Mine surveyors and maintenance crews need to look into roadways, voids and plant rooms that people shouldn't enter yet. There is no satellite signal, the walls are close, and the air is dusty with some dripping water. They need a caged inspection quadcopter drone that maps its surroundings, sends video and gas readings, and flies on after touching a wall. Areas classed as explosive are excluded.

We build 60 a year. We are a small robotics firm with our own assembly, electronics bench and printers. Ordinary subcontractors do machining, sheet work, castings, plastics, composites, rubber and circuit boards.

Three bought units are fixed:
- **Lidar (Livox Mid-360):** 65 × 65 × 60 mm, four M3 holes on 48 × 36 mm. It sees from 7° below its base plane upward, and needs 10,000 mm² of cooled metal.
- **Battery:** 21.6 V, 10 Ah, 150 A for 10 s, 104 × 74 × 67 mm, 0.9 kg, AS150U plug.
- **Mapping computer:** 100 × 79 mm board, holes on 86 × 58 mm, 20 W.

| Need | Target or limit |
|---|---|
| Size, to pass hatches | 750 long, 700 wide, 360 mm high at most |
| Mass with battery | 4.5 kg at most |
| Spare lift for further sensors | 0.4 kg |
| Hover without them | 15 min |
| Wall touched at 0.5 m/s, any side | no lasting bend |
| Handling | picked up in one hand by its upper edge, with the extra sensors |
| Camera tilt | 90° up and down |
| Lidar view straight ahead | at least 20° below the horizon |
| Air | 0 to 35 °C, dust, drips |
| Repair | a bent cage member changed on site with hand tools |
| Cost to make | €6,000, of which frame and cage €900 |

The designer's answer:

**What the brief loads onto the craft**

At the mass limit, with the extra sensors, the craft weighs 4.9 kg, or 48 N. One hand may lift all of that at the middle of a cage bar, so I take 50 N. The pack and sensors at 3 g pull down with 1.3 × 9.81 × 3 = 38 N, taken as 40 N. Plugging in the battery pushes with about 50 N. For a wall at 0.5 m/s I take 200 N on each of the two ribs that meet it.

I aim at 3.5 kg. The pieces add up to about 3.9 kg, so I use 3.9 kg for flight figures.

**Rotors and cage, within 750 × 700 × 360**

| Choice | Alternative | Why it loses |
|---|---|---|
| Fixed cage | Free-turning round cage | 360 mm high, it holds only 140 mm propellers. Their smaller discs raise hover power about 1.8 times. |
| 254 mm propellers | 203 mm | About 25% more hover power, so some 12 minutes |
| 254 mm propellers | 305 mm | About 768 mm long, over the limit |
| Two 1.5 mm plates, 40 mm apart | One 3 mm plate of the same weight | A 32 mm arm sags 2.9 mm under 26 N at 120 mm |

The motors stand 314 mm apart across and 362 mm along. Blade tips clear the corner ribs by 20 mm and the housing by about 22 mm.

Each plate is deck, arms, motor pads, spokes and belt in one piece. Twenty upright webs join the two plates into beams, and the 40 mm between them holds the flight electronics. A 26 N thrust at 120 mm gives 3,120 N mm, so each plate of the arm carries only 3,120 / 41.5 = 75 N.

**Hover power and thrust**

Ideal hover power is T^1.5/√(2ρA). For 38 N over four discs of 0.203 m² in all, that is about 340 W. At half efficiency, plus some 50 W of electronics, the craft draws 730 W. Fifteen minutes take 183 of the pack's 216 Wh.

Each rotor needs about 120 W at 6,700 rpm, or 0.17 N m. The 3110 outrunner is rated at 0.25 N m, with 0.45 N m at peak. Four motors give 104 N, which is 2.2 times the weight at the limit. Full thrust draws about 122 A, for seconds only. Drive is direct, on two sealed 5 × 11 × 5 bearings per motor. Mine dust would get into open bearings and wear bare windings, so I pay more for motors with seals and coated windings. Airborne dust, under 0.1 mm, passes their 0.3 mm air gap.

**Taking a wall and being replaced**

Twelve flat ribs run uncut from the top rim to the bottom rim, through notches in both belts. A blow sets a rib against the notch's root. Ahead, the end ribs touch first, at 341 mm from the centre against the belt's 334. At the sides the belt's lobes touch first. There a 10 × 1.5 mm strip spans 180 mm between spokes, and its bending and buckling have no sum yet. If it proves too weak, the lobes need buffers.

With 200 N at its shoulder, 60 mm above the upper belt, an end rib carries 12,000 N mm at the notch. On 9 × 2 mm that is about 440 MPa with no help from the rim. 7075-T6 yields near 500 MPa. But at 200 N each, two ribs take up the blow's 0.61 J only if each shoulder gives 3.1 mm. Bending over those 60 mm gives about 1.7 mm, which alone would mean some 600 MPa. The give of belt and saddles has to be worked out; if it falls short, the end ribs need buffers too.

At a corner one rib takes the blow alone. The energy of two ribs in one gives √2 × 440 = 620 MPa without the rim's help, over yield. Each corner rib therefore carries a buffer just below its shoulder: a polyurethane ring 24 mm across, with a 15 mm bore and 20 mm wide. A free ring's factor is 0.149, but the glued foot holds the back of this one, which leaves about 0.052. At 20 N/mm² it yields about 0.052 × 200 × 9.75³ / (20 × 152) = 3.2 mm under 200 N. That stores ½ × 200 × 3.2 = 320 N mm, or 0.32 J. The blow's ½ × 4.9 × 0.5² = 0.61 J then takes 200 × √(0.61 / 0.32) = 276 N, taken as 280 N. At 44 mm above the belt, that puts 12,300 N mm on the rib, or about 460 MPa, close under yield. The rib's own give and shear in the rubber, which I leave out, both lower it. Cold raises it: rubber a fifth stiffer would bring the rib to yield, so the test must also run at 0 °C, and a thinner ring follow if it fails. A spare corner rib comes with its buffer glued on.

Four cross screws hold each rib, and it slides out outward. For the ribs, that is the repair the brief asks for. The belts are part of the frame plates and can't be changed so.

**Carbon, aluminium or phenolic**

Carbon laminate would be lighter, but it is the dearest sheet of the three and takes no press nut. The €900 for frame and cage decides for aluminium. The lower plate then also spreads the heat of the speed controller and radio. The webs are phenolic because two of them carry flat antennas, which metal behind them would spoil.

| Pieces | Material | Process | What it asks of the shape |
|---|---|---|---|
| Frame plates, ribs, rims | 7075-T6, 1.5 and 2 mm | laser-cut, anodised | flat; the bottom rim fits inside the top rim's blank |
| Webs, computer plate, battery tray and brackets, gimbal plates | phenolic, 1.5 and 2 mm | routed | inside corners of 0.9 mm or more, relieved tab roots |
| Rim tees, rib saddles | PA6-GF30 | moulded, cross hole drilled | 0.6° draft, straight pull |
| Housing, walls, yoke arms, camera shell | ASA | filament printed | a flat side to print on |
| Camera lid | resin | printed | small stub and lug |
| Heat plate | 6063-T6 | sawn from finned extrusion | one constant section |
| Corner buffers | polyurethane rubber, 90 Shore A, 20 mm | water-jet cut, slot sawn | flat, with a straight slot for the rib |

Only the tees and saddles, 1,440 of each a year, repay a mould. Sixty housings don't.

**A lidar that sees the floor ahead and stays cool**

Level, the lidar would see only 7° down. I lean it 20° forward. From the dome's centre the front belt lies about 26° down, so more lean would mostly show the belt.

Under the lidar, six fins hang into the housing. Their sides alone give 6 × 2 × 16 × 58 = 11,136 mm². A 40 mm fan at the rear draws air up through the deck's hatch, past the computer and the fins. A foam gasket keeps drips from under the lidar.

**Camera under the nose**

The pitch axis is 38 mm above the floor, and the hood clears the floor by about 17 mm at its lowest. A direct gimbal motor gives 0.006 N m, which holds a 40 g head up to 15 mm off balance. The head hangs on the motor's bearings alone. On the far side a hollow stub runs 1 mm clear and leads the video cable out. Stops act at 95°. Four silicone balls keep the rotors' vibration from the camera.

**Battery, leads and plugs**

The pack slides in from the rear between two brackets with 1 mm a side, until it meets two posts. Two foam pads press it down and a strap closes behind it. Its AS150U plug is the hard isolator.

Phase wires run inside the arms, with slack, so that each motor's plugs can be drawn up through a slot. The power board has four fused converters, and no plug fits a socket of another voltage. The lidar's leads unplug under the housing.

**Building it, and getting back in**

1. Bond the webs into the lower plate, square in a jig.
2. Fit the electronics, standoffs and walls.
3. Lower the upper plate over the webs' tabs. Its slots are 1 mm wide of them, and are then filled with epoxy.
4. Fit motors, gimbal, battery bay, computer and housing, then the propellers.
5. Hook both rims onto one rib and slide in the other eleven. Glue a buffer onto each corner rib.

The bonded frame can't be opened again. The boards are therefore reached through a 100 × 114 mm hatch under the computer plate, and the motor screws through holes in the lower pads.

**Check against the brief**

| Target | Verdict |
|---|---|
| Size | Met: 681 × 620 × 320 mm |
| Mass | 3.9 kg by adding up, over my own 3.5 kg aim but under 4.5; to be weighed with the changes named below |
| Spare lift 0.4 kg | Met on thrust: 104 N against 42 N. The sensors must be strapped under the battery tray, which has no screw holes for them and stands only 21 mm above the floor. I need their sizes from you, to give it holes and enough room below. |
| Hover 15 min | To be tested; about 13 min with the extra sensors |
| Wall at 0.5 m/s | Not shown at the ends and sides until the ribs' give and the belt's strength are worked out; then to be tested there and at the corners. At a corner the buffer takes the blow's 0.61 J at about 280 N, and keeps the lone rib to about 460 MPa, close under yield; the test must strike it both squarely and aslant. |
| One-hand lift | To be tested: the top rim bears its 272 MPa at 50 N, but the saddles' tapping screws and the web under a corner rib are unproven and must be worked out first |
| Camera tilt | Met as movement: 90° each way. Missed as a view: above about 80° up, the camera looks at its own mounting plate. The pitch axis must move forward, clear of plate and deck; how far must be worked out, with the load on the silicone balls. |
| Lidar view | Met: about 26° down |
| Map, video, gas readings | Lidar, computer, camera and a methane and carbon monoxide sensor are fitted. To be tested: mapping without satellites, and gas readings in the rotors' wash. |
| Air | To be tested: a run in dust with the sealed motors, the computer and the fans all going, since they draw in the same air; drips at the vents; and the lower plate's heat at 35 °C. One 8 × 14 mm opening in the deck, beside the housing, has no cover yet and needs one. |
| Repair | Met for ribs, with four screws each, and for rims. Missed for the belts: a badly bent one means a new bonded frame. They must become separate pieces, screwed to the spokes; the joints' strength and mass have to be worked out. |
| Cost | Not costed: quotes have to be added up against both limits before release. Flat sheet, aluminium for carbon, and only two moulds serve it. |

Weak spots still open:
- Above 0.5 m/s ribs may stay bent.
- The antennas sit between metal plates, so radio range must be measured underground. If it is short, they move outside the plates.
- 7075-T6 is hard for press nuts, so their hold needs a pull test. Should they slip, riveted nuts must replace them.
- The motors' air gaps stay open, so coarse or magnetic grit must be blown out of them.

The model that follows doesn't yet have four changes: the camera's pitch axis further forward, belts that unscrew, a cover on the deck's second opening, and the tray's holes and room for your sensors. All hold up its release, since each answers a need in your brief.

design.py (build123d, millimetres) builds the pieces and their assembly, and ends with product, the parts list, where each made piece names the folder of its shop programs. Its other words: bodies: what moves as one, the first standing still; joins: how the copies of a body hold; joints: a tree, each at 0 in the pose drawn; cables: drawn only; order: each copy with the way it comes from, and how far; show: about six seconds of the product at work; yearly: how many are made in a year; spec: the ratings, loads, sizes and flows of such a product; drives: what moves each axis; tools: tool points with their payload; balances: it walks, flies, swims or balances. Part 1 of 3:

FILE: design.py
"""Caged inspection quadcopter: two bonded frame plates, twelve ribs, four rotors, a leaning lidar and a pitching camera."""

from functools import cache
from math import atan2, cos, degrees, hypot, radians, sin, sqrt, tan

from build123d import *

# The camera looks along -y; +x is the craft's left side.

PLATE_T, CAGE_T = 1.5, 2
WEB_T, THIN = 1.5, 2
SLOT_PLAY, MOULD_PLAY, LEAD_IN = 0.3, 0.2, 0.5
M2_HOLE, M25_HOLE, M3_HOLE = 2.4, 2.7, 3.2
TAPPING_PILOT = 1.8
CUT_R = 0.9  # least inside radius of a routed edge
PRESS_NUT = (6.3, 1.5, 4.2, 0.9)  # self-clinching nut M3: body across and high, hole, shank's length

# Frame: two plates on standoffs, each with deck, arms, motor pads, spokes and belt ring
MOTOR_X, MOTOR_Y = 157, 181
ARM_ANGLE, ARM_LENGTH = degrees(atan2(MOTOR_Y, MOTOR_X)), hypot(MOTOR_X, MOTOR_Y)
DECK_Z, FRAME_GAP = 136, 40
CEILING_Z = DECK_Z - PLATE_T
FLOOR_Z = CEILING_Z - FRAME_GAP
BELLY_Z = FLOOR_Z - PLATE_T
LOBE_R, WAIST_X, WAIST_R, BELT_W = 148, 275, 30, 10
LOWER_INSET = 5  # the lower belt follows the lean of the ribs
DECK_X, DECK_Y, DECK_R = 80, 91, 20
ARM_W, PAD_R, SPOKE_W, WINDOW_R = 32, 27, 10, 3
CORNER_ANGLE, SPOKE_STEP = 45, 75
TRUSS_CELLS, TRUSS_W, TRUSS_BAR = [(112, 158), (162, 200)], 19, 2.8
WIRE_SLOT_AT, WIRE_SLOT, WIRE_CLIP_AT = 208.5, (12, 12), 70
HATCH = (100, 114)  # under the computer plate: the boards and their plugs are reached through it
PORT, COVERED_PORT, OPEN_PORT, COVER_LIP = (8, 14), (71.5, 22), (70, 40), 2  # two openings in the deck's left edge; a rubber cover shuts one
STANDOFF_D = 5
PAD_STANDOFF_R, ARM_STANDOFF = 22, (221, 13)
END_STANDOFFS, SIDE_STANDOFFS, NOSE_STANDOFF = [(-45, 84), (45, 84)], [(72, -52), (72, 0), (72, 52)], (0, -74)
MOTOR_BOLT_R, ACCESS_D, SHAFT_HOLE = 9.5, 10, 8  # motor base: four M3 on a 19 circle
WALL, WALL_LUG_D, WALL_H = 1.8, 9, FRAME_GAP - 0.4

# Webs: one slotted piece stands in every spoke and on both sides of every arm, and makes one beam of the two plates
WEB_L, WEB_RAIL, WEB_PITCH, WEB_BAR, WEB_SLANT, WEB_BARS = 107, 4, 10, 2.8, 23, 10
TAB_L, TAB_H, WEB_TAB_PITCH, WEB_TABS = 10, PLATE_T - 0.1, 45, 3
# The webs are bonded into the lower plate with epoxy, square in a jig. Once that has set, the upper plate's wide mortises drop over their tabs and are filled
BOND_PLAY = 1
SPOKE_WEB_FROM, ARM_WEB_TO, ARM_WEB_OFFSET = 16, 218, 12.5

# Cage. A rib is drawn in its own plane: u outward from the middle of the upper belt, z up
HEIGHT = 320
END_RIB_X, SIDE_RIB_Y = 75, 78
RIB_W_TOP, RIB_W_FOOT, RIB_R = 10, 8, 5
SHOULDER, LOWER_KNEE = (7, 196), (-6, 70)
RIB_KNEES = {"corner": (-94, -133), "end": (-74, -105), "side": (-51, -80)}  # u of the top knee and of the foot
SOLE_L = 8
BUFFER_D, BUFFER_BORE, BUFFER_W, BUFFER_AT, BUFFER_FOOT = 24, 15, 20, (23, 180), (19, 16)  # a corner rib meets a wall alone; this ring takes up the blow
UPPER_NOTCH, LOWER_NOTCH = 4.7, 3.7  # a rib runs uncut through a notch in each belt, and a blow sets it against the notch's root
NOTCH_BACK, NOTCH_BACK_R = 12, 24  # the belt swells inward behind each notch
RIM_W, RIM_R = 10, 20
TOP_RIM, BOTTOM_RIM = (167, 199, 224), (144, 174, 195)  # middle of the side, end and corner bars from the centre
TEE_H, TEE_L, TEE_PITCH, TEE_CHEEK, TEE_ROOF, TEE_DROP = 3.5, 20, 11, 2, 1.8, 7
TEE_BOLT, TEE_SINK_D, TEE_SINK, TEE_BOSS = (14, -3), 5, 1.5, (1.4, 1.4)
TOP_RIM_Z, BOTTOM_RIM_Z = HEIGHT - TEE_H, 10
SADDLE_L, SADDLE_H, SADDLE_END_H, SADDLE_IN, SADDLE_OUT = 28, 14, 2, 6.5, 5.5
SADDLE_CHEEK, SADDLE_BACK, SADDLE_FLOOR, NUT_POCKET = 3.4, 2, 6, 5.2
SADDLE_BOLT, SADDLE_PITCH = (0.8, 9.5), 17
SADDLE_CORE, SADDLE_CORE_AT = (8, 2.8, 4), (-0.5, 4.8)  # cored from below
DRAFT = 0.6

# Rotors: 3110 outrunners with 10 x 5 three-blade propellers
BELL_D, SHAFT_D, PROP_SEAT, SHAFT_TOP, HUB_D, HUB_H = 37.5, 5, 27, 43.5, 14, 8
PROP_WASHER_T = 1
MOTOR_FOOT_D, MOTOR_FOOT_H, MOTOR_TUBE_D, MOTOR_LEAD = 26, 4.5, 13, (20, 2.5)
BEARING_685, MOTOR_BEARINGS = (5, 6.9, 11, 5), (3, 16)
STATOR_D, STATOR_Z, STATOR_H, TEETH, TOOTH_W, MAGNETS = 31, 9, 10, 12, 2.2, 14
BLADE = [(5, 9, 4.4, 20, 0), (14, 13, 3.8, 27, 0), (28, 23, 3.2, 27, -0.5), (45, 28, 2.8, 24, -1), (65, 28, 2.4, 18, -1),
         (88, 24, 1.9, 14, -0.5), (110, 17, 1.4, 11, 0), (123, 12, 1.1, 10, 0), (127, 8, 0.8, 9, 0)]  # radius, chord, thickness, pitch angle, sweep
AEROFOIL = [(-0.5, 0.08), (-0.15, 0.55), (0.2, 0.68), (0.43, 0.36), (0.5, 0), (0.42, -0.28), (0.15, -0.32), (-0.2, -0.22), (-0.5, -0.14)]
ROTORS = [(-1, -1, 10), (1, -1, 38), (1, 1, 0), (-1, 1, 25)]  # side, end, angle of a blade

# Housing, on a computer plate that stands on nylon spacers
WASHER_H = 2
HOUSING_Z = DECK_Z + WASHER_H + THIN
HOUSING_X, HOUSING_FRONT, HOUSING_REAR, HOUSING_R = 62, -63, 69, 5
ROOF_Z, EAVES_Z, ROOF_X, NOSE_X, LEAN = 250, 208, 45, 38, 20
GROOVE_D, GROOVE_FOOT, GROOVES = 6.6, 3, [(x, y) for x in (-58, 58) for y in (-26, 34)]
FAN_W, FAN_T, FAN_BORE, FAN_HOLES, FAN_Z = 40, 10, 38, 32, 200  # 40 mm exhaust fan on the rear face
VENT_W, VENT_PITCH, VENT_COUNT = 3, 4.8, 7
LEAD_HOLE_Y, LEAD_HOLE_D, LIDAR_LEAD_D, SEAL_SQUEEZE = 13, 16, 5.5, 0.6  # the hole passes the lead's RJ45 plug; it then squeezes a slit grommet shut on the sheath
LIDAR_W, LIDAR_H, LIDAR_BODY_H, LIDAR_RING_D, LIDAR_RING_H, DOME_R = 65, 60, 30, 50, 38.5, 22
LIDAR_DOWN, LIDAR_HOLES, LIDAR_SOCKET_Z = 33, (48, 36), 13  # Livox Mid-360 base: four M3 on 48 x 36
ELBOW_NUT, ELBOW_D, ELBOW_L, ELBOW_LEG = (14.5, 8), 13, 20, (8, 14, 10)  # low M12 elbow; its leg: across, from the lidar, from the axis
INSERT_D, INSERT_L, INSERT_KEY = 8, 6, 1.4  # the elbow's insert, which the socket's key clocks
HEAT_W, HEAT_T, HEAT_PROUD, LIDAR_HOLE_D = 58, 3, 0.7, 3.4
FINS, FIN_PITCH, FIN_T, FIN_H = 6, 6.5, 1.3, 16  # 12,500 mm2 in the fans' air; the Mid-360 asks for 10,000
LEDGE_T, HEAT_WINDOW_W, GASKET_T = 3.5, 36, 1
SLEEVE_D, SLEEVE_FLANGE = 5, (9, 1)  # the lidar's screws are drawn tight on metal sleeves, not on the ledge
COMPUTER, COMPUTER_HOLES, COMPUTER_Y = (100, 79), (86, 58), 12
RISER, RISER_D = (-24, -46), 20  # its grommet passes an RJ45 plug
KEY_SCREW, KEY_NOTCH = (0, HOUSING_REAR), (7, 3.5)  # this head fits a notch in the rear wall: the wrong way round, the housing stands on it
PLATE_SCREWS = [(-55, -55), (55, -55), KEY_SCREW]  # hold the computer plate while the housing is off
RJ45, MICRO_FIT, LATCH = (11.7, 8, 10, 12), (6, 4.5, 8, 5), (3, 0.8, 0.5)  # plugs: width, height, length in and out of the socket; latch: width, thickness, barb
ETHERNET_X, COUPLER, COUPLER_AT = (6, 26), (8.5, 18, 7.5), (20, -56.5)  # both of the lidar's leads unplug under the housing

# Core electrics
PCB, SPACER_H, STACK = 1.6, 5, 30.5  # flight stack: M3 on 30.5 square
ESC, FC = (46, 52), (38, 38)
STACK_WASHER_T, STACK_POST_L, GAP_PAD = 0.5, 8, (44, 20, 1.5)  # the stack screws are drawn tight in press nuts of the lower plate, which cools the speed controller through a gap pad
SOFT_D, SOFT_NECK, SOFT_H, SOFT_SQUEEZE = 6.5, 4, 2.5, 0.4  # the flight controller floats in four grommets, and touches no metal
ESC_Z = FLOOR_Z + PRESS_NUT[1] + STACK_WASHER_T
FC_Z = ESC_Z + PCB + STACK_POST_L + SOFT_H
POWER_BOARD, POWER_CORNER_R, POWER_HOLES, POWER_X = (36, 76), 2, (28, 52), -49
POWER_POST_L = 8
POWER_Z = FLOOR_Z + POWER_POST_L
POWER_PLUGS = {"in": (4, 32), "computer": (4, -31), "radio": (14, 17), "lidar": (14, 9), "gimbal": (14, 1), "flight": (14, -7)}
RADIO, RADIO_HOLES, RADIO_X = (34, 54, 16), (26, 46), 49  # screwed flat on the lower plate, on thermal paste
GAS_AT, GAS_D, GAS_H, GAS_HOLE = (0, -57), 20, 17, 13
BELLY_HOLE, BELLY_HOLE_D = (0, -38), 11
CAPACITOR, CAPACITOR_Y, CLIP_T = (16, 25), 33, 1.2  # lies in a clip, its leads at the poles and its vent free toward the rear
CAPACITOR_Z = FLOOR_Z + CLIP_T + CAPACITOR[0] / 2
SOCKET_Z, SOCKET, SOCKET_SCREWS, SOCKET_WALL, PLUG_PITCH, PLUG_GRIP = 119, (30, 15), 39, 4, 16, 0.04  # AS150U panel socket
POLE_PITCH = 11
BULLET, BULLET_PITCH, BULLET_AT = (5, 24), 6, (180, 107)  # each motor unplugs once its three bullets are drawn up through the wire slot
SLACK_HUMPS, SLACK_R = 2, 11  # drawn straight, a phase wire lifts its bullet's socket clear of the deck
TAPE_W, TAPE_T, TAPED = 22, 0.3, [(CORNER_ANGLE - SPOKE_STEP, 88), (CORNER_ANGLE, 78)]  # spokes of the front left lobe

# Battery bay. The pack slides in from the rear between the brackets, under two foam pads, until it meets two posts; a strap closes behind it
POST_L, POST_X, POST_Y = 70, 62, 35
TRAY, TRAY_Z = (148, 84), BELLY_Z - POST_L
BRACKET_X, BRACKET_W, BRACKET_TAB_PITCH = 54, 60, 30
BATTERY, BATTERY_R, BATTERY_Y = (104, 74, 67), 3, 6  # hard case: 4 x 3 cells of 21700, the monitor board on one side and the fuse on the other
STOP_POST = (38, BATTERY_Y - BATTERY[1] / 2 - STANDOFF_D / 2)
POSTS = [(side * x, y) for x, y in ((POST_X, POST_Y), (POST_X, -POST_Y), STOP_POST) for side in (-1, 1)]
PAD, PAD_X = (10, 56, 4), 45
STRAP_W, STRAP_T = 20, 1.5

# Gimbal. Its pieces are drawn about the pitch axis
PITCH_Y, PITCH_Z, PITCH_RANGE = -83, 38, 90
DAMPER_H, DAMPER_NECK, DAMPERS = 14, 5, [(x, y) for x in (-24, 24) for y in (-82, -44)]
GIMBAL_PLATE, GIMBAL_Y = (62, 52), -63
GIMBAL_Z = BELLY_Z - THIN - DAMPER_H
DAMPER_SCREWS, DAMPER_EAR, DAMPER_WINDOW, DAMPER_ROOM = [(side * 37, GIMBAL_Y) for side in (-1, 1)], 11, (34, 42), 9.5
YOKE_IN, YOKE_OUT, YOKE_BOSS_D, YOKE_FOOT, YOKE_SCREW_PITCH = 16.5, 26, 25, 24, 14
YOKE_TOP, YOKE_BACK = GIMBAL_Z - THIN - PITCH_Z, GIMBAL_Y - PITCH_Y
YOKE_SCREW_X, YOKE_SINK = 21.5, 1.8
HEAD_X, HEAD, HEAD_R, HOOD_D, HOOD_Y, LID_T = 14.5, 28, 8, 22, -19, 3.5
MODULE, MODULE_Y, LENS_D, FIT = 19, (-8, 5), 14, 0.3  # 19 mm camera with an M12 x 0.5 lens
FOAM_T, FOAM_GAP = 1.5, 1  # the lid presses the module into a foam pad
POCKET_X = MODULE / 2 + FOAM_GAP
LID_SCREWS, LID_SINK, SHELL_SINK = [(9.5, -6), (9.5, 6)], 2, 2.1
PITCH_MOTOR_D, PITCH_ROTOR_L, PITCH_STATOR_X, PITCH_BOLTS, PITCH_PILOT = 20, 5, 22.5, 12, 2
# The head hangs on the motor's own bearings. A hollow stub on its lid runs clear in the idler arm, which only catches a knock
STUB_D, STUB_BORE, STUB_L, STUB_GAP = 11, 8, 8, 1
CAMERA_PLUG, CAMERA_PLUG_Y = (2.8, 5, 3), 1  # JST SH, four poles, in the module's side; it passes the stub's bore

QUARTERS = [(sx, sy) for sx, sy, _ in ROTORS]
ON_FLOOR = (Align.CENTER, Align.CENTER, Align.MIN)
HANGING = (Align.CENTER, Align.CENTER, Align.MAX)
FLIP = Rot(180, 0, 0)


# ---------------------------------------------------------------- layout

def polar(r, angle, origin=(0, 0)):
    return origin[0] + r * cos(radians(angle)), origin[1] + r * sin(radians(angle))


def grid(size, centre=(0, 0)):
    return [(centre[0] + sx * size[0] / 2, centre[1] + sy * size[1] / 2) for sx, sy in QUARTERS]


def reflected(point, angle, sx, sy):
    """A place and heading of the rear left quarter, taken into another quarter."""
    return Pos(sx * point[0], sy * point[1]) * Rot(0, 0, degrees(atan2(sy * sin(radians(angle)), sx * cos(radians(angle)))))


def fourfold(point, angle=0):
    return [reflected(point, angle, sx, sy) for sx, sy in QUARTERS]


MOTOR = (MOTOR_X, MOTOR_Y)
SPOKE_ANGLES = [CORNER_ANGLE + k * SPOKE_STEP for k in (-1, 0, 1)]
ARMS = fourfold((0, 0), ARM_ANGLE)
MOTORS = fourfold(MOTOR, ARM_ANGLE)
MOTOR_BOLTS = [motor * Pos(*polar(MOTOR_BOLT_R, 45 + 90 * k)) for motor in MOTORS for k in range(4)]
WEBS = [spoke * Pos(SPOKE_WEB_FROM + WEB_L / 2, 0) for angle in SPOKE_ANGLES for spoke in fourfold(MOTOR, angle)] \
    + [arm * Pos(ARM_WEB_TO - WEB_L / 2, side * ARM_WEB_OFFSET) * Rot(0, 0, 180) for arm in ARMS for side in (-1, 1)]
STANDOFFS = [Pos(x, side * y) for x, y in END_STANDOFFS for side in (-1, 1)] + [Pos(side * x, y) for x, y in SIDE_STANDOFFS for side in (-1, 1)] \
    + [Pos(*NOSE_STANDOFF)] + [arm * Pos(ARM_STANDOFF[0], side * ARM_STANDOFF[1]) for arm in ARMS for side in (-1, 1)] \
    + [place for side in (-1, 1) for place in fourfold(polar(PAD_STANDOFF_R, CORNER_ANGLE + side * SPOKE_STEP / 2, MOTOR))]
RIB_STATIONS = {"corner": (polar(LOBE_R, CORNER_ANGLE, MOTOR), CORNER_ANGLE), "end": ((END_RIB_X, MOTOR_Y + LOBE_R), 90), "side": ((WAIST_X, SIDE_RIB_Y), 0)}
RIBS = [(kind, place) for kind, station in RIB_STATIONS.items() for place in fourfold(*station)]


def rim_u(kind, rim):
    """Where a rib meets the middle of a rim."""
    (x, y), angle = RIB_STATIONS[kind]
    return dict(zip(("side", "end", "corner"), rim))[kind] - x * cos(radians(angle)) - y * sin(radians(angle))


TOP_TEES = [place * Pos(rim_u(kind, TOP_RIM), 0, TOP_RIM_Z) for kind, place in RIBS]
BOTTOM_TEES = [place * Pos(rim_u(kind, BOTTOM_RIM), 0, BOTTOM_RIM_Z) for kind, place in RIBS]
TEES = TOP_TEES + BOTTOM_TEES
SADDLES = [place * Pos(0, 0, DECK_Z) for _, place in RIBS] + [place * Pos(-LOWER_INSET, 0, BELLY_Z) * FLIP for _, place in RIBS]
LIDAR = Pos(0, 0, ROOF_Z) * Rot(LEAN, 0, 0) * Pos(0, -LIDAR_DOWN, HEAT_PROUD)
PITCH = Pos(0, PITCH_Y, PITCH_Z)
PROPS = [Pos(sx * MOTOR_X, sy * MOTOR_Y, DECK_Z) * Rot(0, 0, angle) for sx, sy, angle in ROTORS]
TAPES = [reflected(MOTOR, angle, 1, -1) * Pos(at, 0, FLOOR_Z + FRAME_GAP / 2) for angle, at in TAPED]
BRACKET_TABS = [Pos(x, y) * Rot(0, 0, 90) for x, y in grid((2 * BRACKET_X, BRACKET_TAB_PITCH))]
STACK_HOLES = grid((STACK, STACK))
DECK_NUTS, FLOOR_NUTS = GROOVES + PLATE_SCREWS, DAMPER_SCREWS + STACK_HOLES
YOKE_SCREWS = grid((2 * YOKE_SCREW_X, YOKE_SCREW_PITCH), (0, GIMBAL_Y))


# ---------------------------------------------------------------- sketches that several pieces use

def rounded(corners):
    """A polygon of (x, y, corner radius)."""
    with BuildSketch() as shape:
        Polygon(*[c[:2] for c in corners], align=None)
        for x, y, r in corners:
            if r:
                fillet(shape.vertices().sort_by_distance((x, y, 0))[0], r)
    face = shape.sketch.face()
    return face if face.normal_at().Z > 0 else -face


def corners_of(sketch):
    """The vertices at which an outline really turns."""
    edges = sketch.edges()
    return [v for v in sketch.vertices()
            if len(ways := [e % t for e in edges for t in (0, 1) if (e @ t - Vector(v)).length < 1e-5]) == 2 and ways[0].cross(ways[1]).length > 0.02]


@cache
def mortise(width):
    """Takes a web's or bracket's tab; its round ends stop the tab's corners."""
    with BuildSketch() as slot:
        SlotOverall(TAB_L + 1.5, width)
    return slot.sketch


def tabbed(length, height, pitch, count):
    """An upright plate with a row of tabs above and below, their roots relieved for the cutter."""
    with BuildSketch() as plate:
        Rectangle(length, height)
        with GridLocations(pitch, 0, count, 1):
            Rectangle(TAB_L, height + 2 * TAB_H)
        tips = plate.vertices().group_by(Axis.Y)
        chamfer(tips[0] + tips[-1], LEAD_IN)
        with GridLocations(pitch, height, count, 2), GridLocations(TAB_L + 2 * CUT_R, 0, 2, 1):
            Circle(CUT_R, mode=Mode.SUBTRACT)
    return plate.sketch


def lattice(size, bars, radius):
    """The windows left in a rectangle by bars of (x, y, angle, width)."""
    with BuildSketch() as windows:
        Rectangle(*size)
        for x, y, angle, width in bars:
            with Locations((x, y)):
                Rectangle(2 * hypot(*size), width, rotation=angle, mode=Mode.SUBTRACT)
        fillet(windows.vertices(), radius)
    return windows.sketch


def warren(length, depth, bays, bar=3):
    """A row of triangular windows along x."""
    step = length / bays
    slope = atan2(depth, step)
    gap = bar / 2 / sin(slope)
    with BuildSketch() as windows:
        for k in range(bays - 1):
            x, way = -length / 2 + (k + 1) * step, (-1) ** k
            add(rounded([(x - step + gap, -way * depth / 2, CUT_R), (x + step - gap, -way * depth / 2, CUT_R), (x, way * (depth / 2 - gap * tan(slope)), CUT_R)]))
    return windows.sketch


@cache
def belt_outline(offset):
    """The four-lobed outline, offset from the middle of the upper belt."""
    waist_y = MOTOR_Y - sqrt((LOBE_R + WAIST_R) ** 2 - (WAIST_X + WAIST_R - MOTOR_X) ** 2)
    blend = polar(LOBE_R + offset, degrees(atan2(waist_y - MOTOR_Y, WAIST_X + WAIST_R - MOTOR_X)), MOTOR)
    crown, waist = polar(LOBE_R + offset, 90, MOTOR), (WAIST_X + offset, waist_y)
    with BuildSketch() as outline:
        with BuildLine():
            Line((0, crown[1]), crown)
            RadiusArc(crown, blend, LOBE_R + offset)
            RadiusArc(blend, waist, offset - WAIST_R)
            Line(waist, (waist[0], 0))
            mirror(about=Plane.XZ)
            mirror(about=Plane.YZ)
        make_face()
    return outline.sketch


@cache
def core_outline(inset=0):
    """Deck and arms, as far as the motors."""
    with BuildSketch() as core:
        Rectangle(2 * (DECK_X - inset), 2 * (DECK_Y - inset))
        with Locations(ARMS):
            Rectangle(ARM_LENGTH, ARM_W - 2 * inset, align=(Align.MIN, Align.CENTER))
        fillet([v for v in core.vertices() if Vector(v).length < ARM_LENGTH / 2], DECK_R + inset)
    return core.sketch


@cache
def frame_outline(inset, notch, play):
    """What both frame plates share."""
    inside, outside, core = belt_outline(-inset - BELT_W / 2), belt_outline(-inset + BELT_W / 2), core_outline()
    cells = [((a + b) / 2, lattice((b - a, TRUSS_W), [(0, 0, turn, TRUSS_BAR) for turn in (90, degrees(atan2(TRUSS_W, b - a)) + 8, -degrees(atan2(TRUSS_W, b - a)) - 8)], CUT_R))
             for a, b in TRUSS_CELLS]
    tab_slot = mortise(WEB_T + play)
    with BuildSketch() as windows:
        add(inside)
        add(core, mode=Mode.SUBTRACT)
        with Locations(MOTORS):
            Circle(PAD_R, mode=Mode.SUBTRACT)
        with Locations([spoke for angle in SPOKE_ANGLES for spoke in fourfold(MOTOR, angle)]):
            Rectangle(1.3 * LOBE_R, SPOKE_W, align=(Align.MIN, Align.CENTER), mode=Mode.SUBTRACT)
        with Locations([place * Pos(NOTCH_BACK_R - NOTCH_BACK - inset, 0) for _, place in RIBS]):
            Circle(NOTCH_BACK_R, mode=Mode.SUBTRACT)
        fillet(corners_of(windows), WINDOW_R)
    with BuildSketch() as plate:
        add(outside)
        with Locations([place * Pos(BELT_W - notch - inset, 0) for _, place in RIBS]):
            SlotOverall(2 * BELT_W, CAGE_T + SLOT_PLAY, mode=Mode.SUBTRACT)
        fillet(corners_of(plate), LEAD_IN)
        add(windows.sketch, mode=Mode.SUBTRACT)
        for at, cell in cells:
            with Locations([arm * Pos(at, 0) for arm in ARMS]):
                add(cell, mode=Mode.SUBTRACT)
        with Locations(WEBS), GridLocations(WEB_TAB_PITCH, 0, WEB_TABS, 1):
            add(tab_slot, mode=Mode.SUBTRACT)
        with Locations([place * Pos(-inset, side * SADDLE_PITCH / 2) for _, place in RIBS for side in (-1, 1)]):
            Circle(M2_HOLE / 2, mode=Mode.SUBTRACT)
        with Locations(STANDOFFS):
            Circle(M3_HOLE / 2, mode=Mode.SUBTRACT)
    return plate.sketch


# ---------------------------------------------------------------- frame

def make_upper_plate():
    outline = frame_outline(0, UPPER_NOTCH, BOND_PLAY)
    with BuildPart() as plate:
        with BuildSketch():
            add(outline)
            with Locations(MOTOR_BOLTS):
                Circle(M3_HOLE / 2, mode=Mode.SUBTRACT)
            with Locations(MOTORS):
                Circle(SHAFT_HOLE / 2, mode=Mode.SUBTRACT)
            with Locations([arm * Pos(WIRE_SLOT_AT, 0) for arm in ARMS]):
                RectangleRounded(*WIRE_SLOT, 2, mode=Mode.SUBTRACT)
            with Locations(DECK_NUTS):
                Circle(PRESS_NUT[2] / 2, mode=Mode.SUBTRACT)
            with Locations(COVERED_PORT, OPEN_PORT):
                RectangleRounded(*PORT, 1.5, mode=Mode.SUBTRACT)
            RectangleRounded(*HATCH, 8, mode=Mode.SUBTRACT)
        extrude(amount=PLATE_T)
    return plate.part


def make_lower_plate():
    """Also the heat sink of the speed controller and the radio: it sheds their 18 W into the rotors' wash."""
    outline, tab_slot = frame_outline(LOWER_INSET, LOWER_NOTCH, SLOT_PLAY), mortise(THIN + SLOT_PLAY)
    with BuildPart() as plate:
        with BuildSketch():
            add(outline)
            with Locations(MOTOR_BOLTS):  # a key reaches the motor screws through these
                Circle(ACCESS_D / 2, mode=Mode.SUBTRACT)
            with Locations(POSTS):
                Circle(M3_HOLE / 2, mode=Mode.SUBTRACT)
            with Locations(grid(POWER_HOLES, (POWER_X, 0)) + grid(RADIO_HOLES, (RADIO_X, 0))):
                Circle(M25_HOLE / 2, mode=Mode.SUBTRACT)
            with Locations(DAMPERS):
                Circle(DAMPER_ROOM / 2, mode=Mode.SUBTRACT)
            with Locations(FLOOR_NUTS):
                Circle(PRESS_NUT[2] / 2, mode=Mode.SUBTRACT)
            with Locations(BRACKET_TABS):
                add(tab_slot, mode=Mode.SUBTRACT)
            with Locations(GAS_AT):
                Circle(GAS_HOLE / 2, mode=Mode.SUBTRACT)
            with Locations(BELLY_HOLE):
                Circle(BELLY_HOLE_D / 2, mode=Mode.SUBTRACT)
        extrude(amount=PLATE_T)
    return plate.part


def make_web():
    """The motor is toward -x."""
    outline = tabbed(WEB_L, FRAME_GAP, WEB_TAB_PITCH, WEB_TABS)
    bars = [((k - (WEB_BARS - 1) / 2) * WEB_PITCH, 0, 90 + WEB_SLANT, WEB_BAR) for k in range(WEB_BARS)]
    slots = lattice((WEB_L - 6, FRAME_GAP - 2 * WEB_RAIL), bars, 1.4)
    with BuildPart() as web:
        with BuildSketch():
            add(outline)
            add(slots, mode=Mode.SUBTRACT)
        extrude(amount=WEB_T)
    return web.part


def wall_outline(lugs, toward):
    """The stretch of the deck's edge between two arms, with a lug round each of its standoffs."""
    outside, inside = core_outline(0.2), core_outline(0.2 + WALL)
    with BuildSketch() as band:
        add(outside)
        add(inside, mode=Mode.SUBTRACT)
        with Locations([arm * Pos(ARM_WEB_TO - WEB_L - 0.5, 0) for arm in ARMS]):
            Rectangle(ARM_LENGTH, 1.2 * ARM_W, align=(Align.MIN, Align.CENTER), mode=Mode.SUBTRACT)
    with BuildSketch() as wall:
        add(band.faces().sort_by_distance(lugs[0])[0])
        with Locations(lugs):
            Circle(WALL_LUG_D / 2)
        with Locations([Pos(*lug) * Rot(0, 0, toward) for lug in lugs]):
            Rectangle(DECK_X - SIDE_STANDOFFS[0][0] - WALL, WALL_LUG_D / 2, align=(Align.MIN, Align.CENTER))
        with Locations(lugs):
            Circle(STANDOFF_D / 2 + SLOT_PLAY, mode=Mode.SUBTRACT)
    return wall.sketch


def make_side_wall():
    outline = wall_outline(SIDE_STANDOFFS, 0)
    with BuildPart() as wall:
        extrude(outline, amount=WALL_H, dir=(0, 0, 1))
    return wall.part


def make_front_wall():
    outline = wall_outline([(x, -y) for x, y in END_STANDOFFS], -90)
    with BuildPart() as wall:
        extrude(outline, amount=WALL_H, dir=(0, 0, 1))
    return wall.part


def make_rear_wall():
    """Carries the battery socket, and is thickened between its lugs for the plug's push"""
    outline = wall_outline(END_STANDOFFS, 90)
    with BuildPart() as wall:
        extrude(outline, amount=WALL_H, dir=(0, 0, 1))
        with Locations((0, DECK_Y - 0.2, 0)):
            Box(2 * END_STANDOFFS[1][0] - WALL_LUG_D + WALL, SOCKET_WALL, WALL_H, align=(Align.CENTER, Align.MAX, Align.MIN))
        with BuildSketch(Plane.XZ.offset(-DECK_Y)), Locations((0, SOCKET_Z - FLOOR_Z)):
            RectangleRounded(SOCKET[0] + 0.6, SOCKET[1] + 0.6, 2)
            with GridLocations(SOCKET_SCREWS, 0, 2, 1):
                Circle(M3_HOLE / 2 + 0.1)
        extrude(amount=2 * SOCKET_WALL, mode=Mode.SUBTRACT)
    return wall.part


# ---------------------------------------------------------------- cage

def strip(rows):
    """A bent strip about a middle line of (u, z, width), with rounded knees."""
    left, right = [], []
    for k, (u, z, width) in enumerate(rows):
        here = Vector(u, z)
        before = (here - Vector(rows[k - 1][:2])).normalized() if k else None
        after = (Vector(rows[k + 1][:2]) - here).normalized() if k + 1 < len(rows) else before
        before = before or after
        turn = before.cross(after).Z
        across = Vector(0, 0, 1).cross(before + after) * (width / 2 / (1 + before.dot(after)))
        radii = (1, 1) if k in (0, len(rows) - 1) else (RIB_R, RIB_R + width) if turn > 0 else (RIB_R + width, RIB_R)
        left.append((*tuple(here + across)[:2], radii[0]))
        right.append((*tuple(here - across)[:2], radii[1]))
    return rounded(left + right[::-1])


def rib(kind):
    knee, foot = RIB_KNEES[kind]
    top, bottom, under_roof = rim_u(kind, TOP_RIM), rim_u(kind, BOTTOM_RIM), TEE_H - TEE_ROOF - MOULD_PLAY
    head_z, toe_z, butt = TOP_RIM_Z + under_roof - RIB_W_TOP / 2, BOTTOM_RIM_Z + under_roof - RIB_W_FOOT / 2, RIM_W / 2 + SLOT_PLAY + MOULD_PLAY
    outline = strip([(top + butt, head_z, RIB_W_TOP), (top + TEE_L + 2, head_z, RIB_W_TOP), (knee, HEIGHT - RIB_W_TOP / 2, RIB_W_TOP),
                     (*SHOULDER, RIB_W_TOP), (*LOWER_KNEE, RIB_W_FOOT), (foot, RIB_W_FOOT / 2, RIB_W_FOOT), (foot - SOLE_L, RIB_W_FOOT / 2, RIB_W_FOOT),
                     (bottom + TEE_L + 2, toe_z, RIB_W_FOOT), (bottom + butt, toe_z, RIB_W_FOOT)])
    with BuildPart() as part:
        with BuildSketch():
            add(outline)
            with Locations((top + TEE_BOLT[0], TOP_RIM_Z + TEE_BOLT[1]), (bottom + TEE_BOLT[0], BOTTOM_RIM_Z + TEE_BOLT[1]),
                           (SADDLE_BOLT[0], DECK_Z + SADDLE_BOLT[1]), (SADDLE_BOLT[0] - LOWER_INSET, BELLY_Z - SADDLE_BOLT[1])):
                Circle(M25_HOLE / 2, mode=Mode.SUBTRACT)
        extrude(amount=CAGE_T)
    return part.part


def make_corner_rib():
    return rib("corner")


def make_end_rib():
    return rib("end")


def make_side_rib():
    return rib("side")


def make_corner_buffer():
    """A ring of polyurethane, 90 Shore A, whose slotted foot is glued over the rib's outer edge; drawn in the rib's plane."""
    blank = rib("corner")
    with BuildPart() as buffer:
        with BuildSketch(Plane.XY.offset((CAGE_T - BUFFER_W) / 2)), Locations(BUFFER_AT):
            Circle(BUFFER_D / 2)
            Rectangle(*BUFFER_FOOT, align=(Align.MAX, Align.CENTER))
            Circle(BUFFER_BORE / 2, mode=Mode.SUBTRACT)
        extrude(amount=BUFFER_W)
        add(blank, mode=Mode.SUBTRACT)
    return buffer.part


def rim(size, tees):
    def octagon(offset):
        x, y, cut = size[0] + offset, size[1] + offset, (size[2] + offset) * sqrt(2)
        quarter = [(x, cut - x), (cut - y, y)]
        return rounded([(sx * a, sy * b, RIM_R + offset) for sx, sy in QUARTERS for a, b in quarter[::sx * sy]])

    outside, inside = octagon(RIM_W / 2), octagon(-RIM_W / 2)
    with BuildPart() as part:
        with BuildSketch():
            add(outside)
            add(inside, mode=Mode.SUBTRACT)
            with Locations([tuple((tee * Pos(0, side * TEE_PITCH / 2)).position)[:2] for tee in tees for side in (-1, 1)]):
                Circle(M25_HOLE / 2, mode=Mode.SUBTRACT)
        extrude(amount=CAGE_T)
    return part.part


def make_top_rim():
    return rim(TOP_RIM, TOP_TEES)


def make_bottom_rim():
    return rim(BOTTOM_RIM, BOTTOM_TEES)


TEE_W = CAGE_T + SLOT_PLAY + 2 * TEE_CHEEK


def moulded_tee():
    """Its pad lies on a rim at z = 0; a rib's end slides into its fork from +x."""
    butt, lean = RIM_W / 2 + MOULD_PLAY, tan(radians(DRAFT))
    with BuildPart() as tee:
        with BuildSketch(Plane.XY.offset(TEE_H)) as plan:
            RectangleRounded(RIM_W, TEE_PITCH + RIM_W, 4)
            Rectangle(TEE_L, TEE_W + 2 * lean * (TEE_H - TEE_BOLT[1]), align=(Align.MIN, Align.CENTER))
            fillet(plan.vertices().filter_by_position(Axis.X, butt - 0.2, butt).filter_by_position(Axis.Y, -TEE_W / 2 - 0.5, TEE_W / 2 + 0.5), 2)
            with Locations((TEE_BOLT[0], 0)):
                RectangleRounded(NUT_POCKET + 2 * TEE_BOSS[0], TEE_W + 2 * TEE_BOSS[1], 0.8)
        extrude(amount=-TEE_H - TEE_DROP, taper=DRAFT)
        with BuildSketch(Plane.XZ):  # room for the rim
            Polygon((-RIM_W, 0), (butt, 0), (butt + lean * TEE_H * 3, -TEE_H * 3), (-RIM_W, -TEE_H * 3), align=None)
        extrude(amount=TEE_L, both=True, mode=Mode.SUBTRACT)
        with BuildSketch(Plane.XY.offset(TEE_H - TEE_ROOF)), Locations((butt - 0.4, 0)):  # slot for the rib
            Rectangle(TEE_L, CAGE_T + MOULD_PLAY, align=(Align.MIN, Align.CENTER))
        extrude(amount=-TEE_H - TEE_DROP, taper=-DRAFT, mode=Mode.SUBTRACT)
        pocket_from = TEE_W / 2 + lean * (TEE_H - TEE_ROOF - TEE_BOLT[1])
        with BuildSketch(Plane.XY.offset(TEE_H - TEE_ROOF)), Locations((TEE_BOLT[0], 0)):  # one pocket takes the cross screw's head, the other keys its nut
            with GridLocations(0, 2 * pocket_from + NUT_POCKET, 1, 2):
                Rectangle(NUT_POCKET, NUT_POCKET)
        extrude(amount=-TEE_H - TEE_DROP, taper=-DRAFT, mode=Mode.SUBTRACT)
        chamfer(tee.edges().sort_by_distance((TEE_L, 0, -TEE_DROP / 2))[:2], LEAD_IN)
        with Locations([(0, side * TEE_PITCH / 2, TEE_H) for side in (-1, 1)]):
            CounterBoreHole(M25_HOLE / 2, TEE_SINK_D / 2, TEE_SINK)
    return tee.part


def make_rim_tee():
    blank = moulded_tee()
    with BuildPart() as tee:
        add(blank)
        with Locations(Plane.XZ), Locations(TEE_BOLT):
            Hole(M25_HOLE / 2)
    return tee.part


def moulded_saddle():
    """Stands on a belt at z = 0; the rib enters its slot from +x."""
    with BuildPart() as saddle:
        with BuildSketch(), Locations(((SADDLE_OUT - SADDLE_IN) / 2, 0)):
            RectangleRounded(SADDLE_IN + SADDLE_OUT, SADDLE_L, 1.5)
        extrude(amount=SADDLE_H, taper=DRAFT)
        with BuildSketch(Plane.YZ):
            Polygon((-SADDLE_L / 2, 0), (SADDLE_L / 2, 0), (SADDLE_L / 2, SADDLE_END_H), (SADDLE_CHEEK - 1, SADDLE_H),
                    (1 - SADDLE_CHEEK, SADDLE_H), (-SADDLE_L / 2, SADDLE_END_H), align=None)
        extrude(amount=SADDLE_L, both=True, mode=Mode.INTERSECT)
        with BuildSketch(), Locations((SADDLE_BACK - SADDLE_IN, 0)):  # slot for the rib
            Rectangle(SADDLE_L, CAGE_T + MOULD_PLAY, align=(Align.MIN, Align.CENTER))
        extrude(amount=SADDLE_H, taper=-DRAFT, mode=Mode.SUBTRACT)
        chamfer(saddle.edges().sort_by_distance((SADDLE_OUT, 0, SADDLE_H / 2))[:2], LEAD_IN)
        pocket_from = SADDLE_CHEEK + tan(radians(DRAFT)) * (SADDLE_BOLT[1] - SADDLE_FLOOR)
        for side in (-1, 1):  # one pocket takes the cross screw's head, the other keys its nut
            with BuildSketch(Plane.XY.offset(SADDLE_FLOOR)), Locations((SADDLE_BOLT[0], side * (pocket_from + SADDLE_L / 4))):
                Rectangle(NUT_POCKET, SADDLE_L / 2)
            extrude(amount=SADDLE_H, taper=-DRAFT, mode=Mode.SUBTRACT)
        with BuildSketch(), Locations([(SADDLE_CORE_AT[0], side * SADDLE_CORE_AT[1]) for side in (-1, 1)]):
            RectangleRounded(*SADDLE_CORE[:2], 0.8)
        extrude(amount=SADDLE_CORE[2], taper=DRAFT, mode=Mode.SUBTRACT)
        with GridLocations(0, SADDLE_PITCH, 1, 2):
            Hole(TAPPING_PILOT / 2)
    return saddle.part


def make_rib_saddle():
    blank = moulded_saddle()
    with BuildPart() as saddle:
        add(blank)
        with Locations(Plane.XZ), Locations(SADDLE_BOLT):
            Hole(M25_HOLE / 2)
    return saddle.part


# ---------------------------------------------------------------- housing

def housing_body(wall):
    """The faceted outside, or with a wall the room in it. The roof falls toward the front from a ridge at y = 0."""
    def section(y, roof_x):
        roof = ROOF_Z - max(-y, 0) * tan(radians(LEAN)) - wall / cos(radians(LEAN))
        half = [(HOUSING_X - wall, HOUSING_Z - wall, 0), (HOUSING_X - wall, EAVES_Z - wall / 4, 0), (roof_x - 0.75 * wall, roof, 0)]
        return Plane.XZ.offset(-y) * rounded(half + [(-x, z, r) for x, z, r in half[::-1]])

    sections = [section(HOUSING_FRONT + wall, NOSE_X), section(0, ROOF_X), section(HOUSING_REAR - wall, ROOF_X)]
    with BuildPart() as body:
        loft(sections, ruled=True)
        fillet([e for e in body.edges() if e.center().Z > HOUSING_Z + 1], HOUSING_R - wall)
    return body.part


def make_housing():
    outside, room, seat = housing_body(0), housing_body(WALL), Plane(LIDAR)
    with BuildPart() as lining:
        with Locations([(x, y, HOUSING_Z) for x, y in GROOVES]):
            Cylinder(GROOVE_D / 2 + WALL, ROOF_Z - HOUSING_Z, align=ON_FLOOR)
        with Locations(seat):
            Box(LIDAR_W + 4, LIDAR_W + 4, HEAT_T + LEDGE_T, align=HANGING)
    with BuildPart() as hollow:
        add(room)
        add(lining.part, mode=Mode.SUBTRACT)
    with BuildPart() as housing:
        add(outside)
        add(hollow.part, mode=Mode.SUBTRACT)
        with BuildSketch(Plane.XY.offset(HOUSING_Z + GROOVE_FOOT)):  # screw grooves
            with Locations([(x * (1 + GROOVE_D / 2 / abs(x)), y) for x, y in GROOVES]):
                SlotCenterToCenter(GROOVE_D, GROOVE_D)
        extrude(amount=ROOF_Z - HOUSING_Z, mode=Mode.SUBTRACT)
        with Locations([(x, y, HOUSING_Z) for x, y in GROOVES]):
            Hole(M3_HOLE / 2 + 0.1, GROOVE_FOOT + 1)
        with Locations(seat):  # seat of the heat plate, with a window for its fins
            Box(HEAT_W + 1, HEAT_W + 1, 2 * HEAT_T, mode=Mode.SUBTRACT)
            Box(HEAT_WINDOW_W, HEAT_W + 1, 2 * (HEAT_T + LEDGE_T + 1), mode=Mode.SUBTRACT)
        with Locations([place * FLIP for place in LIDAR_SEATS]):  # the lidar's sleeves are led in from below
            CounterSinkHole((SLEEVE_D + SLOT_PLAY) / 2, (SLEEVE_D + SLOT_PLAY) / 2 + LEAD_IN, LEDGE_T + 1, 90)
        with Locations((*KEY_SCREW, HOUSING_Z)):
            Box(KEY_NOTCH[0], 4 * WALL, KEY_NOTCH[1], align=ON_FLOOR, mode=Mode.SUBTRACT)
        with Locations((0, LEAD_HOLE_Y, ROOF_Z)):
            Hole(LEAD_HOLE_D / 2, 2 * WALL)
        with BuildSketch(Plane.XZ.offset(-HOUSING_REAR)), Locations((0, FAN_Z)):  # the fan's grille
            for x in [(k - VENT_COUNT // 2) * VENT_PITCH for k in range(VENT_COUNT)]:
                with Locations((x, 0)):
                    SlotOverall(sqrt(FAN_BORE ** 2 - 4 * x ** 2), VENT_W, rotation=90)
            with GridLocations(FAN_HOLES, FAN_HOLES, 2, 2):
                Circle(M3_HOLE / 2)
        extrude(amount=2 * WALL, both=True, mode=Mode.SUBTRACT)
    return housing.part


def heat_section():
    """The corners (x, z) of the finned profile; z = 0 at the fins' roots."""
    fins = [((k - (FINS - 1) / 2) * FIN_PITCH + side * FIN_T / 2, z) for k in range(FINS) for side, z in ((-1, 0), (-1, -FIN_H), (1, -FIN_H), (1, 0))]
    return [(-HEAT_W / 2, 0), *fins, (HEAT_W / 2, 0), (HEAT_W / 2, HEAT_T), (-HEAT_W / 2, HEAT_T)]


def make_heat_plate():
    """Its fins hang through the roof, in line with the exhaust fan"""
    with BuildPart() as plate:
        with BuildSketch(Plane.XZ):
            Polygon(*heat_section(), align=None)
        extrude(amount=HEAT_W / 2, both=True)
        with GridLocations(*LIDAR_HOLES, 2, 2):
            Hole(LIDAR_HOLE_D / 2)
    return plate.part


def make_lidar_gasket():
    """Keeps drips from under the lidar; at its free thickness"""
    with BuildPart() as gasket:
        with BuildSketch():
            RectangleRounded(LIDAR_W, LIDAR_W, 3)
            RectangleRounded(HEAT_W + 1, HEAT_W + 1, 0.5, mode=Mode.SUBTRACT)
        extrude(amount=GASKET_T)
    return gasket.part


def make_computer_plate():
    with BuildPart() as plate:
        with BuildSketch() as plan:
            with Locations((0, (HOUSING_FRONT + HOUSING_REAR) / 2)):
                RectangleRounded(2 * HOUSING_X + 4, HOUSING_REAR - HOUSING_FRONT + 4, HOUSING_R + 1)
            with Locations(KEY_SCREW):
                Circle(6)
            fillet(corners_of(plan), WINDOW_R)
            with Locations(DECK_NUTS):
                Circle(M3_HOLE / 2, mode=Mode.SUBTRACT)
            with Locations(grid(COMPUTER_HOLES, (0, COMPUTER_Y))):
                Circle(M25_HOLE / 2, mode=Mode.SUBTRACT)
            with Locations((0, COMPUTER_Y)):
                RectangleRounded(COMPUTER_HOLES[0] - 14, COMPUTER_HOLES[1] + 6, 6, mode=Mode.SUBTRACT)
            with Locations(RISER):
                Circle(RISER_D / 2, mode=Mode.SUBTRACT)
        extrude(amount=THIN)
    return plate.part


# ---------------------------------------------------------------- battery bay

def make_battery_tray():
    tab_slot, edge, middle = mortise(THIN + SLOT_PLAY), warren(2 * POST_Y - 6, 11, 5), warren(2 * BRACKET_X - 12, 40, 6, 5)
    with BuildPart() as tray:
        with BuildSketch():
            RectangleRounded(*TRAY, 2)
            with Locations([Rot(0, 0, turn) * Pos(0, TRAY[0] / 2 - 9.5) for turn in (-90, 90)]):
                add(edge, mode=Mode.SUBTRACT)
            with Locations((0, BATTERY_Y)):
                add(middle, mode=Mode.SUBTRACT)
            with Locations(POSTS):
                Circle(M3_HOLE / 2, mode=Mode.SUBTRACT)
            with Locations(BRACKET_TABS):
                add(tab_slot, mode=Mode.SUBTRACT)
        extrude(amount=THIN)
    return tray.part


def make_side_bracket():
    outline, windows = tabbed(BRACKET_W, POST_L, BRACKET_TAB_PITCH, 2), warren(BRACKET_W - 6, 17, 4, 4)
    with BuildPart() as bracket:
        with BuildSketch():
            add(outline)
            with GridLocations(0, 21, 1, 3):
                add(windows, mode=Mode.SUBTRACT)
        extrude(amount=THIN)
    return bracket.part


def make_battery_pad():
    """Presses the pack onto the tray; at its free thickness"""
    with BuildPart() as pad:
        with BuildSketch():
            SlotOverall(PAD[1], PAD[0], rotation=90)
        extrude(amount=PAD[2])
    return pad.part


# ---------------------------------------------------------------- gimbal

YOKE_LEAD = (12, GIMBAL_Y - 13)  # where the pitch motor's lead passes the gimbal plate


def make_gimbal_plate():
    with BuildPart() as plate:
        with BuildSketch():
            with Locations((0, GIMBAL_Y)):
                RectangleRounded(*GIMBAL_PLATE, 5)
            with Locations(DAMPERS):
                Circle(DAMPER_NECK / 2, mode=Mode.SUBTRACT)
            with Locations(YOKE_SCREWS):
                Circle(M2_HOLE / 2, mode=Mode.SUBTRACT)
            with Locations(YOKE_LEAD):
                SlotOverall(10, 6, rotation=90, mode=Mode.SUBTRACT)
        extrude(amount=THIN)
    return plate.part


def make_damper_plate():
    """The dampers are drawn through it on the bench; two screws from below then hang the whole gimbal under the frame."""
    with BuildPart() as plate:
        with BuildSketch() as plan:
            with Locations((0, GIMBAL_Y)):
                Rectangle(*GIMBAL_PLATE)
                SlotCenterToCenter(2 * DAMPER_SCREWS[1][0], DAMPER_EAR)
            with Locations((0, GIMBAL_Y + GIMBAL_PLATE[1] / 2)):
                Rectangle(*DAMPER_WINDOW, align=(Align.CENTER, Align.MAX), mode=Mode.SUBTRACT)
            fillet(corners_of(plan), WINDOW_R)
            with Locations(DAMPERS):
                Circle(DAMPER_NECK / 2, mode=Mode.SUBTRACT)
            with Locations(DAMPER_SCREWS):
                Circle(M3_HOLE / 2, mode=Mode.SUBTRACT)
        extrude(amount=THIN)
    return plate.part


def yoke_arm(side):
    """A cheek from the gimbal plate down to a round boss on the pitch axis."""
    r = YOKE_BOSS_D / 2
    cheek = rounded([(-r / 2, r / 4, 0), (r / 4, -r / 2, 0), (YOKE_BACK + YOKE_FOOT / 2, YOKE_TOP - 8, 6), (YOKE_BACK + YOKE_FOOT / 2, YOKE_TOP, 0),
                     (YOKE_BACK - YOKE_FOOT / 2, YOKE_TOP, 0), (YOKE_BACK - YOKE_FOOT / 2, YOKE_TOP - 7, 0), (-r / 2, YOKE_TOP - 16, 6)])
    with BuildPart() as arm:
        with BuildSketch(Plane.YZ.offset(side * YOKE_IN)):
            Circle(r)
        extrude(amount=side * (YOKE_OUT - YOKE_IN))
        fillet(arm.edges().filter_by(GeomType.CIRCLE).sort_by(Axis.X)[-(side > 0)], 2)
        with BuildSketch(Plane.YZ.offset(side * (YOKE_IN + 2))):
            add(cheek)
        extrude(amount=side * (YOKE_OUT - YOKE_IN - 3.5))
        with Locations([(x, y - PITCH_Y, YOKE_TOP) for x, y in YOKE_SCREWS if x * side > 0]):
            Hole(TAPPING_PILOT / 2, 7.5)
    return arm.part


def make_motor_arm():
    blank = yoke_arm(1)
    with BuildPart() as arm:
        add(blank)
        with Locations(Plane.YZ.offset(PITCH_STATOR_X)):  # a pilot for the stator, and beyond it room for the rotor
            Cylinder((PITCH_MOTOR_D + SLOT_PLAY) / 2, PITCH_STATOR_X, align=HANGING, mode=Mode.SUBTRACT)
        with Locations(Plane.YZ.offset(PITCH_STATOR_X - PITCH_PILOT)):
            Cylinder(PITCH_MOTOR_D / 2 + 0.6, PITCH_STATOR_X, align=HANGING, mode=Mode.SUBTRACT)
        with Locations(Plane.YZ.offset(YOKE_OUT)), PolarLocations(PITCH_BOLTS / 2, 3, 90):
            CounterBoreHole(M2_HOLE / 2, 2.2, YOKE_SINK, YOKE_OUT - PITCH_STATOR_X + 1)
        with Locations(Plane.YZ.offset(PITCH_STATOR_X)), Locations((0, PITCH_MOTOR_D / 2)):  # way for the motor's lead
            Box(6, 2 * (YOKE_TOP - 9) - PITCH_MOTOR_D, PITCH_STATOR_X, align=HANGING, mode=Mode.SUBTRACT)
    return arm.part


STOP_R, STOP_LUG = (9.5, 12), 20  # stop lugs: radii, and the lid's lug in degrees


def sector(radii, angle, middle):
    with BuildSketch() as lug:
        with BuildLine():
            inner, outer = [CenterArc((0, 0), r, middle - angle / 2, angle) for r in radii]
            Line(inner @ 0, outer @ 0)
            Line(inner @ 1, outer @ 1)
        make_face()
    return lug.sketch


def make_idler_arm():
    blank, stop = yoke_arm(-1), sector(STOP_R, 360 - 2 * (PITCH_RANGE + 5) - STOP_LUG, 0)
    with BuildPart() as arm:
        add(blank)
        with BuildSketch(Plane.YZ.offset(-YOKE_IN)):
            add(stop)
        extrude(amount=YOKE_IN - HEAD_X - 0.5)
        with Locations(Plane.YZ.offset(-YOKE_IN)):
            CounterSinkHole(STUB_D / 2 + STUB_GAP, STUB_D / 2 + STUB_GAP + LEAD_IN, counter_sink_angle=90)
    return arm.part


def make_camera_shell():
    with BuildPart() as shell:
        with BuildSketch(Plane.YZ.offset(HEAD_X)):
            RectangleRounded(HEAD, HEAD, HEAD_R)
        extrude(amount=LID_T - 2 * HEAD_X)
        fillet(shell.faces().sort_by(Axis.X)[-1].edges(), 2)
        with Locations(Plane.XZ):
            Cylinder(HOOD_D / 2 - 0.2, -HOOD_Y, align=ON_FLOOR)
        chamfer(shell.faces().sort_by(Axis.Y)[0].edges(), 1)
        with Locations(Plane.XZ.offset(-HOOD_Y)):
            CounterSinkHole(LENS_D / 2 + FIT, HOOD_D / 2 - 2.2, -HOOD_Y, 110)
        with BuildSketch(Plane.YZ.offset(POCKET_X)), Locations((sum(MODULE_Y) / 2, 0)):
            Rectangle(MODULE_Y[1] - MODULE_Y[0] + 2 * FIT, MODULE + 2 * FIT)
        extrude(amount=-2 * HEAD_X, mode=Mode.SUBTRACT)
        with Locations(Plane.YZ.offset(POCKET_X)), GridLocations(0, PITCH_BOLTS, 1, 2):
            Cylinder(2.1, SHELL_SINK, align=ON_FLOOR, mode=Mode.SUBTRACT)
            Cylinder(M2_HOLE / 2, HEAD_X, align=ON_FLOOR, mode=Mode.SUBTRACT)
        with Locations(Plane.YZ.offset(LID_T - HEAD_X)), Locations(LID_SCREWS):
            Hole(TAPPING_PILOT / 2, 7)
    return shell.part

def make_camera_lid():
    """Closes the shell, presses on the camera module, and leads the video lead out through its stub."""
    lug = sector(STOP_R, STOP_LUG, 180)
    with BuildPart() as lid:
        with BuildSketch(Plane.YZ.offset(-HEAD_X)):
            RectangleRounded(HEAD, HEAD, HEAD_R)
        extrude(amount=LID_T)
        fillet(lid.faces().sort_by(Axis.X)[0].edges(), 1)
        with BuildSketch(Plane.YZ.offset(LID_T - HEAD_X)), Locations((sum(MODULE_Y) / 2, 0)):
            Rectangle(MODULE_Y[1] - MODULE_Y[0], MODULE)
        extrude(amount=HEAD_X - LID_T - MODULE / 2)
        with BuildSketch(Plane.YZ.offset(-HEAD_X)):
            add(lug)
        extrude(amount=HEAD_X - YOKE_IN + 0.5)
        with Locations(Plane.YZ.offset(-HEAD_X)):
            Cylinder(STUB_D / 2, STUB_L, align=HANGING)
            Hole(STUB_BORE / 2)
        chamfer(lid.faces().sort_by(Axis.X)[0].edges(), LEAD_IN)
        with Locations(Plane.YZ.offset(-HEAD_X)), Locations(LID_SCREWS):
            Cylinder(2.25, LID_SINK, align=ON_FLOOR, mode=Mode.SUBTRACT)
            Hole(M2_HOLE / 2)
    return lid.part


# ---------------------------------------------------------------- power board

def make_power_board():
    """Three 12 V converters and a 5 V converter"""
    with BuildPart() as board:
        with BuildSketch():
            RectangleRounded(*POWER_BOARD, POWER_CORNER_R)
            with GridLocations(*POWER_HOLES, 2, 2):
                Circle(M25_HOLE / 2, mode=Mode.SUBTRACT)
        extrude(amount=PCB)
    return board.part


# ---------------------------------------------------------------- bought units

def turned(*profile):
    """A solid of revolution about z through (r, z)."""
    with BuildPart() as part:
        with BuildSketch(Plane.XZ):
            Polygon(*profile, align=None)
        revolve(axis=Axis.Z)
    return part.part


def tube(outside, bore, length):
    with BuildPart() as part:
        Cylinder(outside / 2, length, align=ON_FLOOR)
        Hole(bore / 2)
    return part.part


def make_motor_base():
    """Foot, bearing tube and lead sleeve; the leads leave toward -x."""
    _, _, seat, width = BEARING_685
    with BuildPart() as base:
        Cylinder(MOTOR_FOOT_D / 2, MOTOR_FOOT_H, align=ON_FLOOR)
        Cylinder(MOTOR_TUBE_D / 2, MOTOR_BEARINGS[1] + width, align=ON_FLOOR)
        with Locations((0, 0, MOTOR_LEAD[1])):
            Box(MOTOR_LEAD[0], 8.5, 3.6, align=(Align.MAX, Align.CENTER, Align.CENTER))
        Hole(seat / 2 - 1)
        Cylinder(seat / 2, MOTOR_BEARINGS[0] + width, align=ON_FLOOR, mode=Mode.SUBTRACT)
        with Locations((0, 0, MOTOR_BEARINGS[1])):
            Cylinder(seat / 2, width, align=ON_FLOOR, mode=Mode.SUBTRACT)
        with PolarLocations(MOTOR_BOLT_R, 4, 45):
            Hole(1.5)
    return base.part


def make_motor_stator():
    with BuildPart() as stator:
        with BuildSketch(Plane.XY.offset(STATOR_Z)):
            Circle(STATOR_D / 2)
            Circle(STATOR_D / 2 - 1, mode=Mode.SUBTRACT)
            with PolarLocations(STATOR_D / 2, TEETH, 180 / TEETH):
                Rectangle(4, 1.6, mode=Mode.SUBTRACT)
            with PolarLocations(STATOR_D / 4, TEETH):
                Rectangle(STATOR_D / 2 - 1, TOOTH_W)
            Circle(MOTOR_TUBE_D / 2 + 2.3)
            Circle(MOTOR_TUBE_D / 2, mode=Mode.SUBTRACT)
        extrude(amount=STATOR_H)
    return stator.part


def make_motor_winding():
    """Twelve coils, joined by their star point's ring."""
    inner, outer, end_turn = MOTOR_TUBE_D / 2 + 2.6, STATOR_D / 2 - 1.6, 2.4
    with BuildPart() as coil:
        for r, width in ((inner, 4.4), (outer, 6.4)):
            with BuildSketch(Plane.YZ.offset(r)), Locations((0, STATOR_Z + STATOR_H / 2)):
                RectangleRounded(width, STATOR_H + 2 * end_turn, 1.8)
        loft()
        with Locations((0, 0, STATOR_Z)):
            Box(2 * STATOR_D, TOOTH_W, STATOR_H, align=ON_FLOOR, mode=Mode.SUBTRACT)
    with BuildPart() as winding:
        with BuildSketch(Plane.XY.offset(STATOR_Z - end_turn - 0.6)):
            Circle(inner + 2.5)
            Circle(inner + 1, mode=Mode.SUBTRACT)
        extrude(amount=1.2)
        with PolarLocations(0, TEETH):
            add(coil.part)
    return winding.part


def make_motor_bell():
    """Flux ring with its fourteen magnets, under a six-spoked cap."""
    r, bearing_top = BELL_D / 2, MOTOR_BEARINGS[1] + BEARING_685[3]
    shell = turned((r, 6.5), (r, 22.5), (r - 1.8, 24.3), (HUB_D / 2, 25.5), (HUB_D / 2, PROP_SEAT), (SHAFT_D / 2, PROP_SEAT), (SHAFT_D / 2, bearing_top),
                   (3.4, bearing_top), (3.4, 22.5), (r - 1.3, 22.5), (r - 1.3, 6.5))
    window = sector((HUB_D / 2 + 1.2, r - 2.4), 46, 0)
    with BuildPart() as bell:
        add(shell)
        with BuildSketch(Plane.XY.offset(22)) as windows:
            with PolarLocations(0, 6):
                add(window)
            fillet(windows.vertices(), 1.5)
        extrude(amount=5, mode=Mode.SUBTRACT)
        with Locations((0, 0, STATOR_Z)), PolarLocations(STATOR_D / 2 + 0.3, MAGNETS):
            Box(2, 5.5, STATOR_H, align=(Align.MIN, Align.CENTER, Align.MIN))
    return bell.part


def make_motor_shaft():
    """With the collar and screw that retain it under the lower bearing; M5 for the propeller."""
    r, z = SHAFT_D / 2, MOTOR_BEARINGS[0]
    return turned((0, z - 2.2), (3.4, z - 2.2), (3.4, z), (r, z), (r, SHAFT_TOP - 0.5), (r - 0.5, SHAFT_TOP), (0, SHAFT_TOP))


def propeller(hand):
    """hand 1 turns anticlockwise seen from above."""
    sections = []
    for r, chord, thick, pitch, sweep in BLADE:
        with BuildSketch(Plane.YZ.offset(r)) as section:
            with BuildLine():
                skin = Spline([Vector(hand * u * chord, v * thick).rotate(Axis.Z, hand * pitch) + Vector(hand * sweep, HUB_H / 2) for u, v in AEROFOIL])
                Line(skin @ 1, skin @ 0)
            make_face()
        sections.append(section.sketch.face())
    with BuildPart() as blade:
        loft(sections)
    with BuildPart() as prop:
        Cylinder(HUB_D / 2, HUB_H, align=ON_FLOOR)
        with PolarLocations(0, 3):
            add(blade.part)
        Hole(SHAFT_D / 2 + 0.02)
    return prop.part


def make_propeller_ccw():
    return propeller(1)


def make_propeller_cw():
    return propeller(-1)
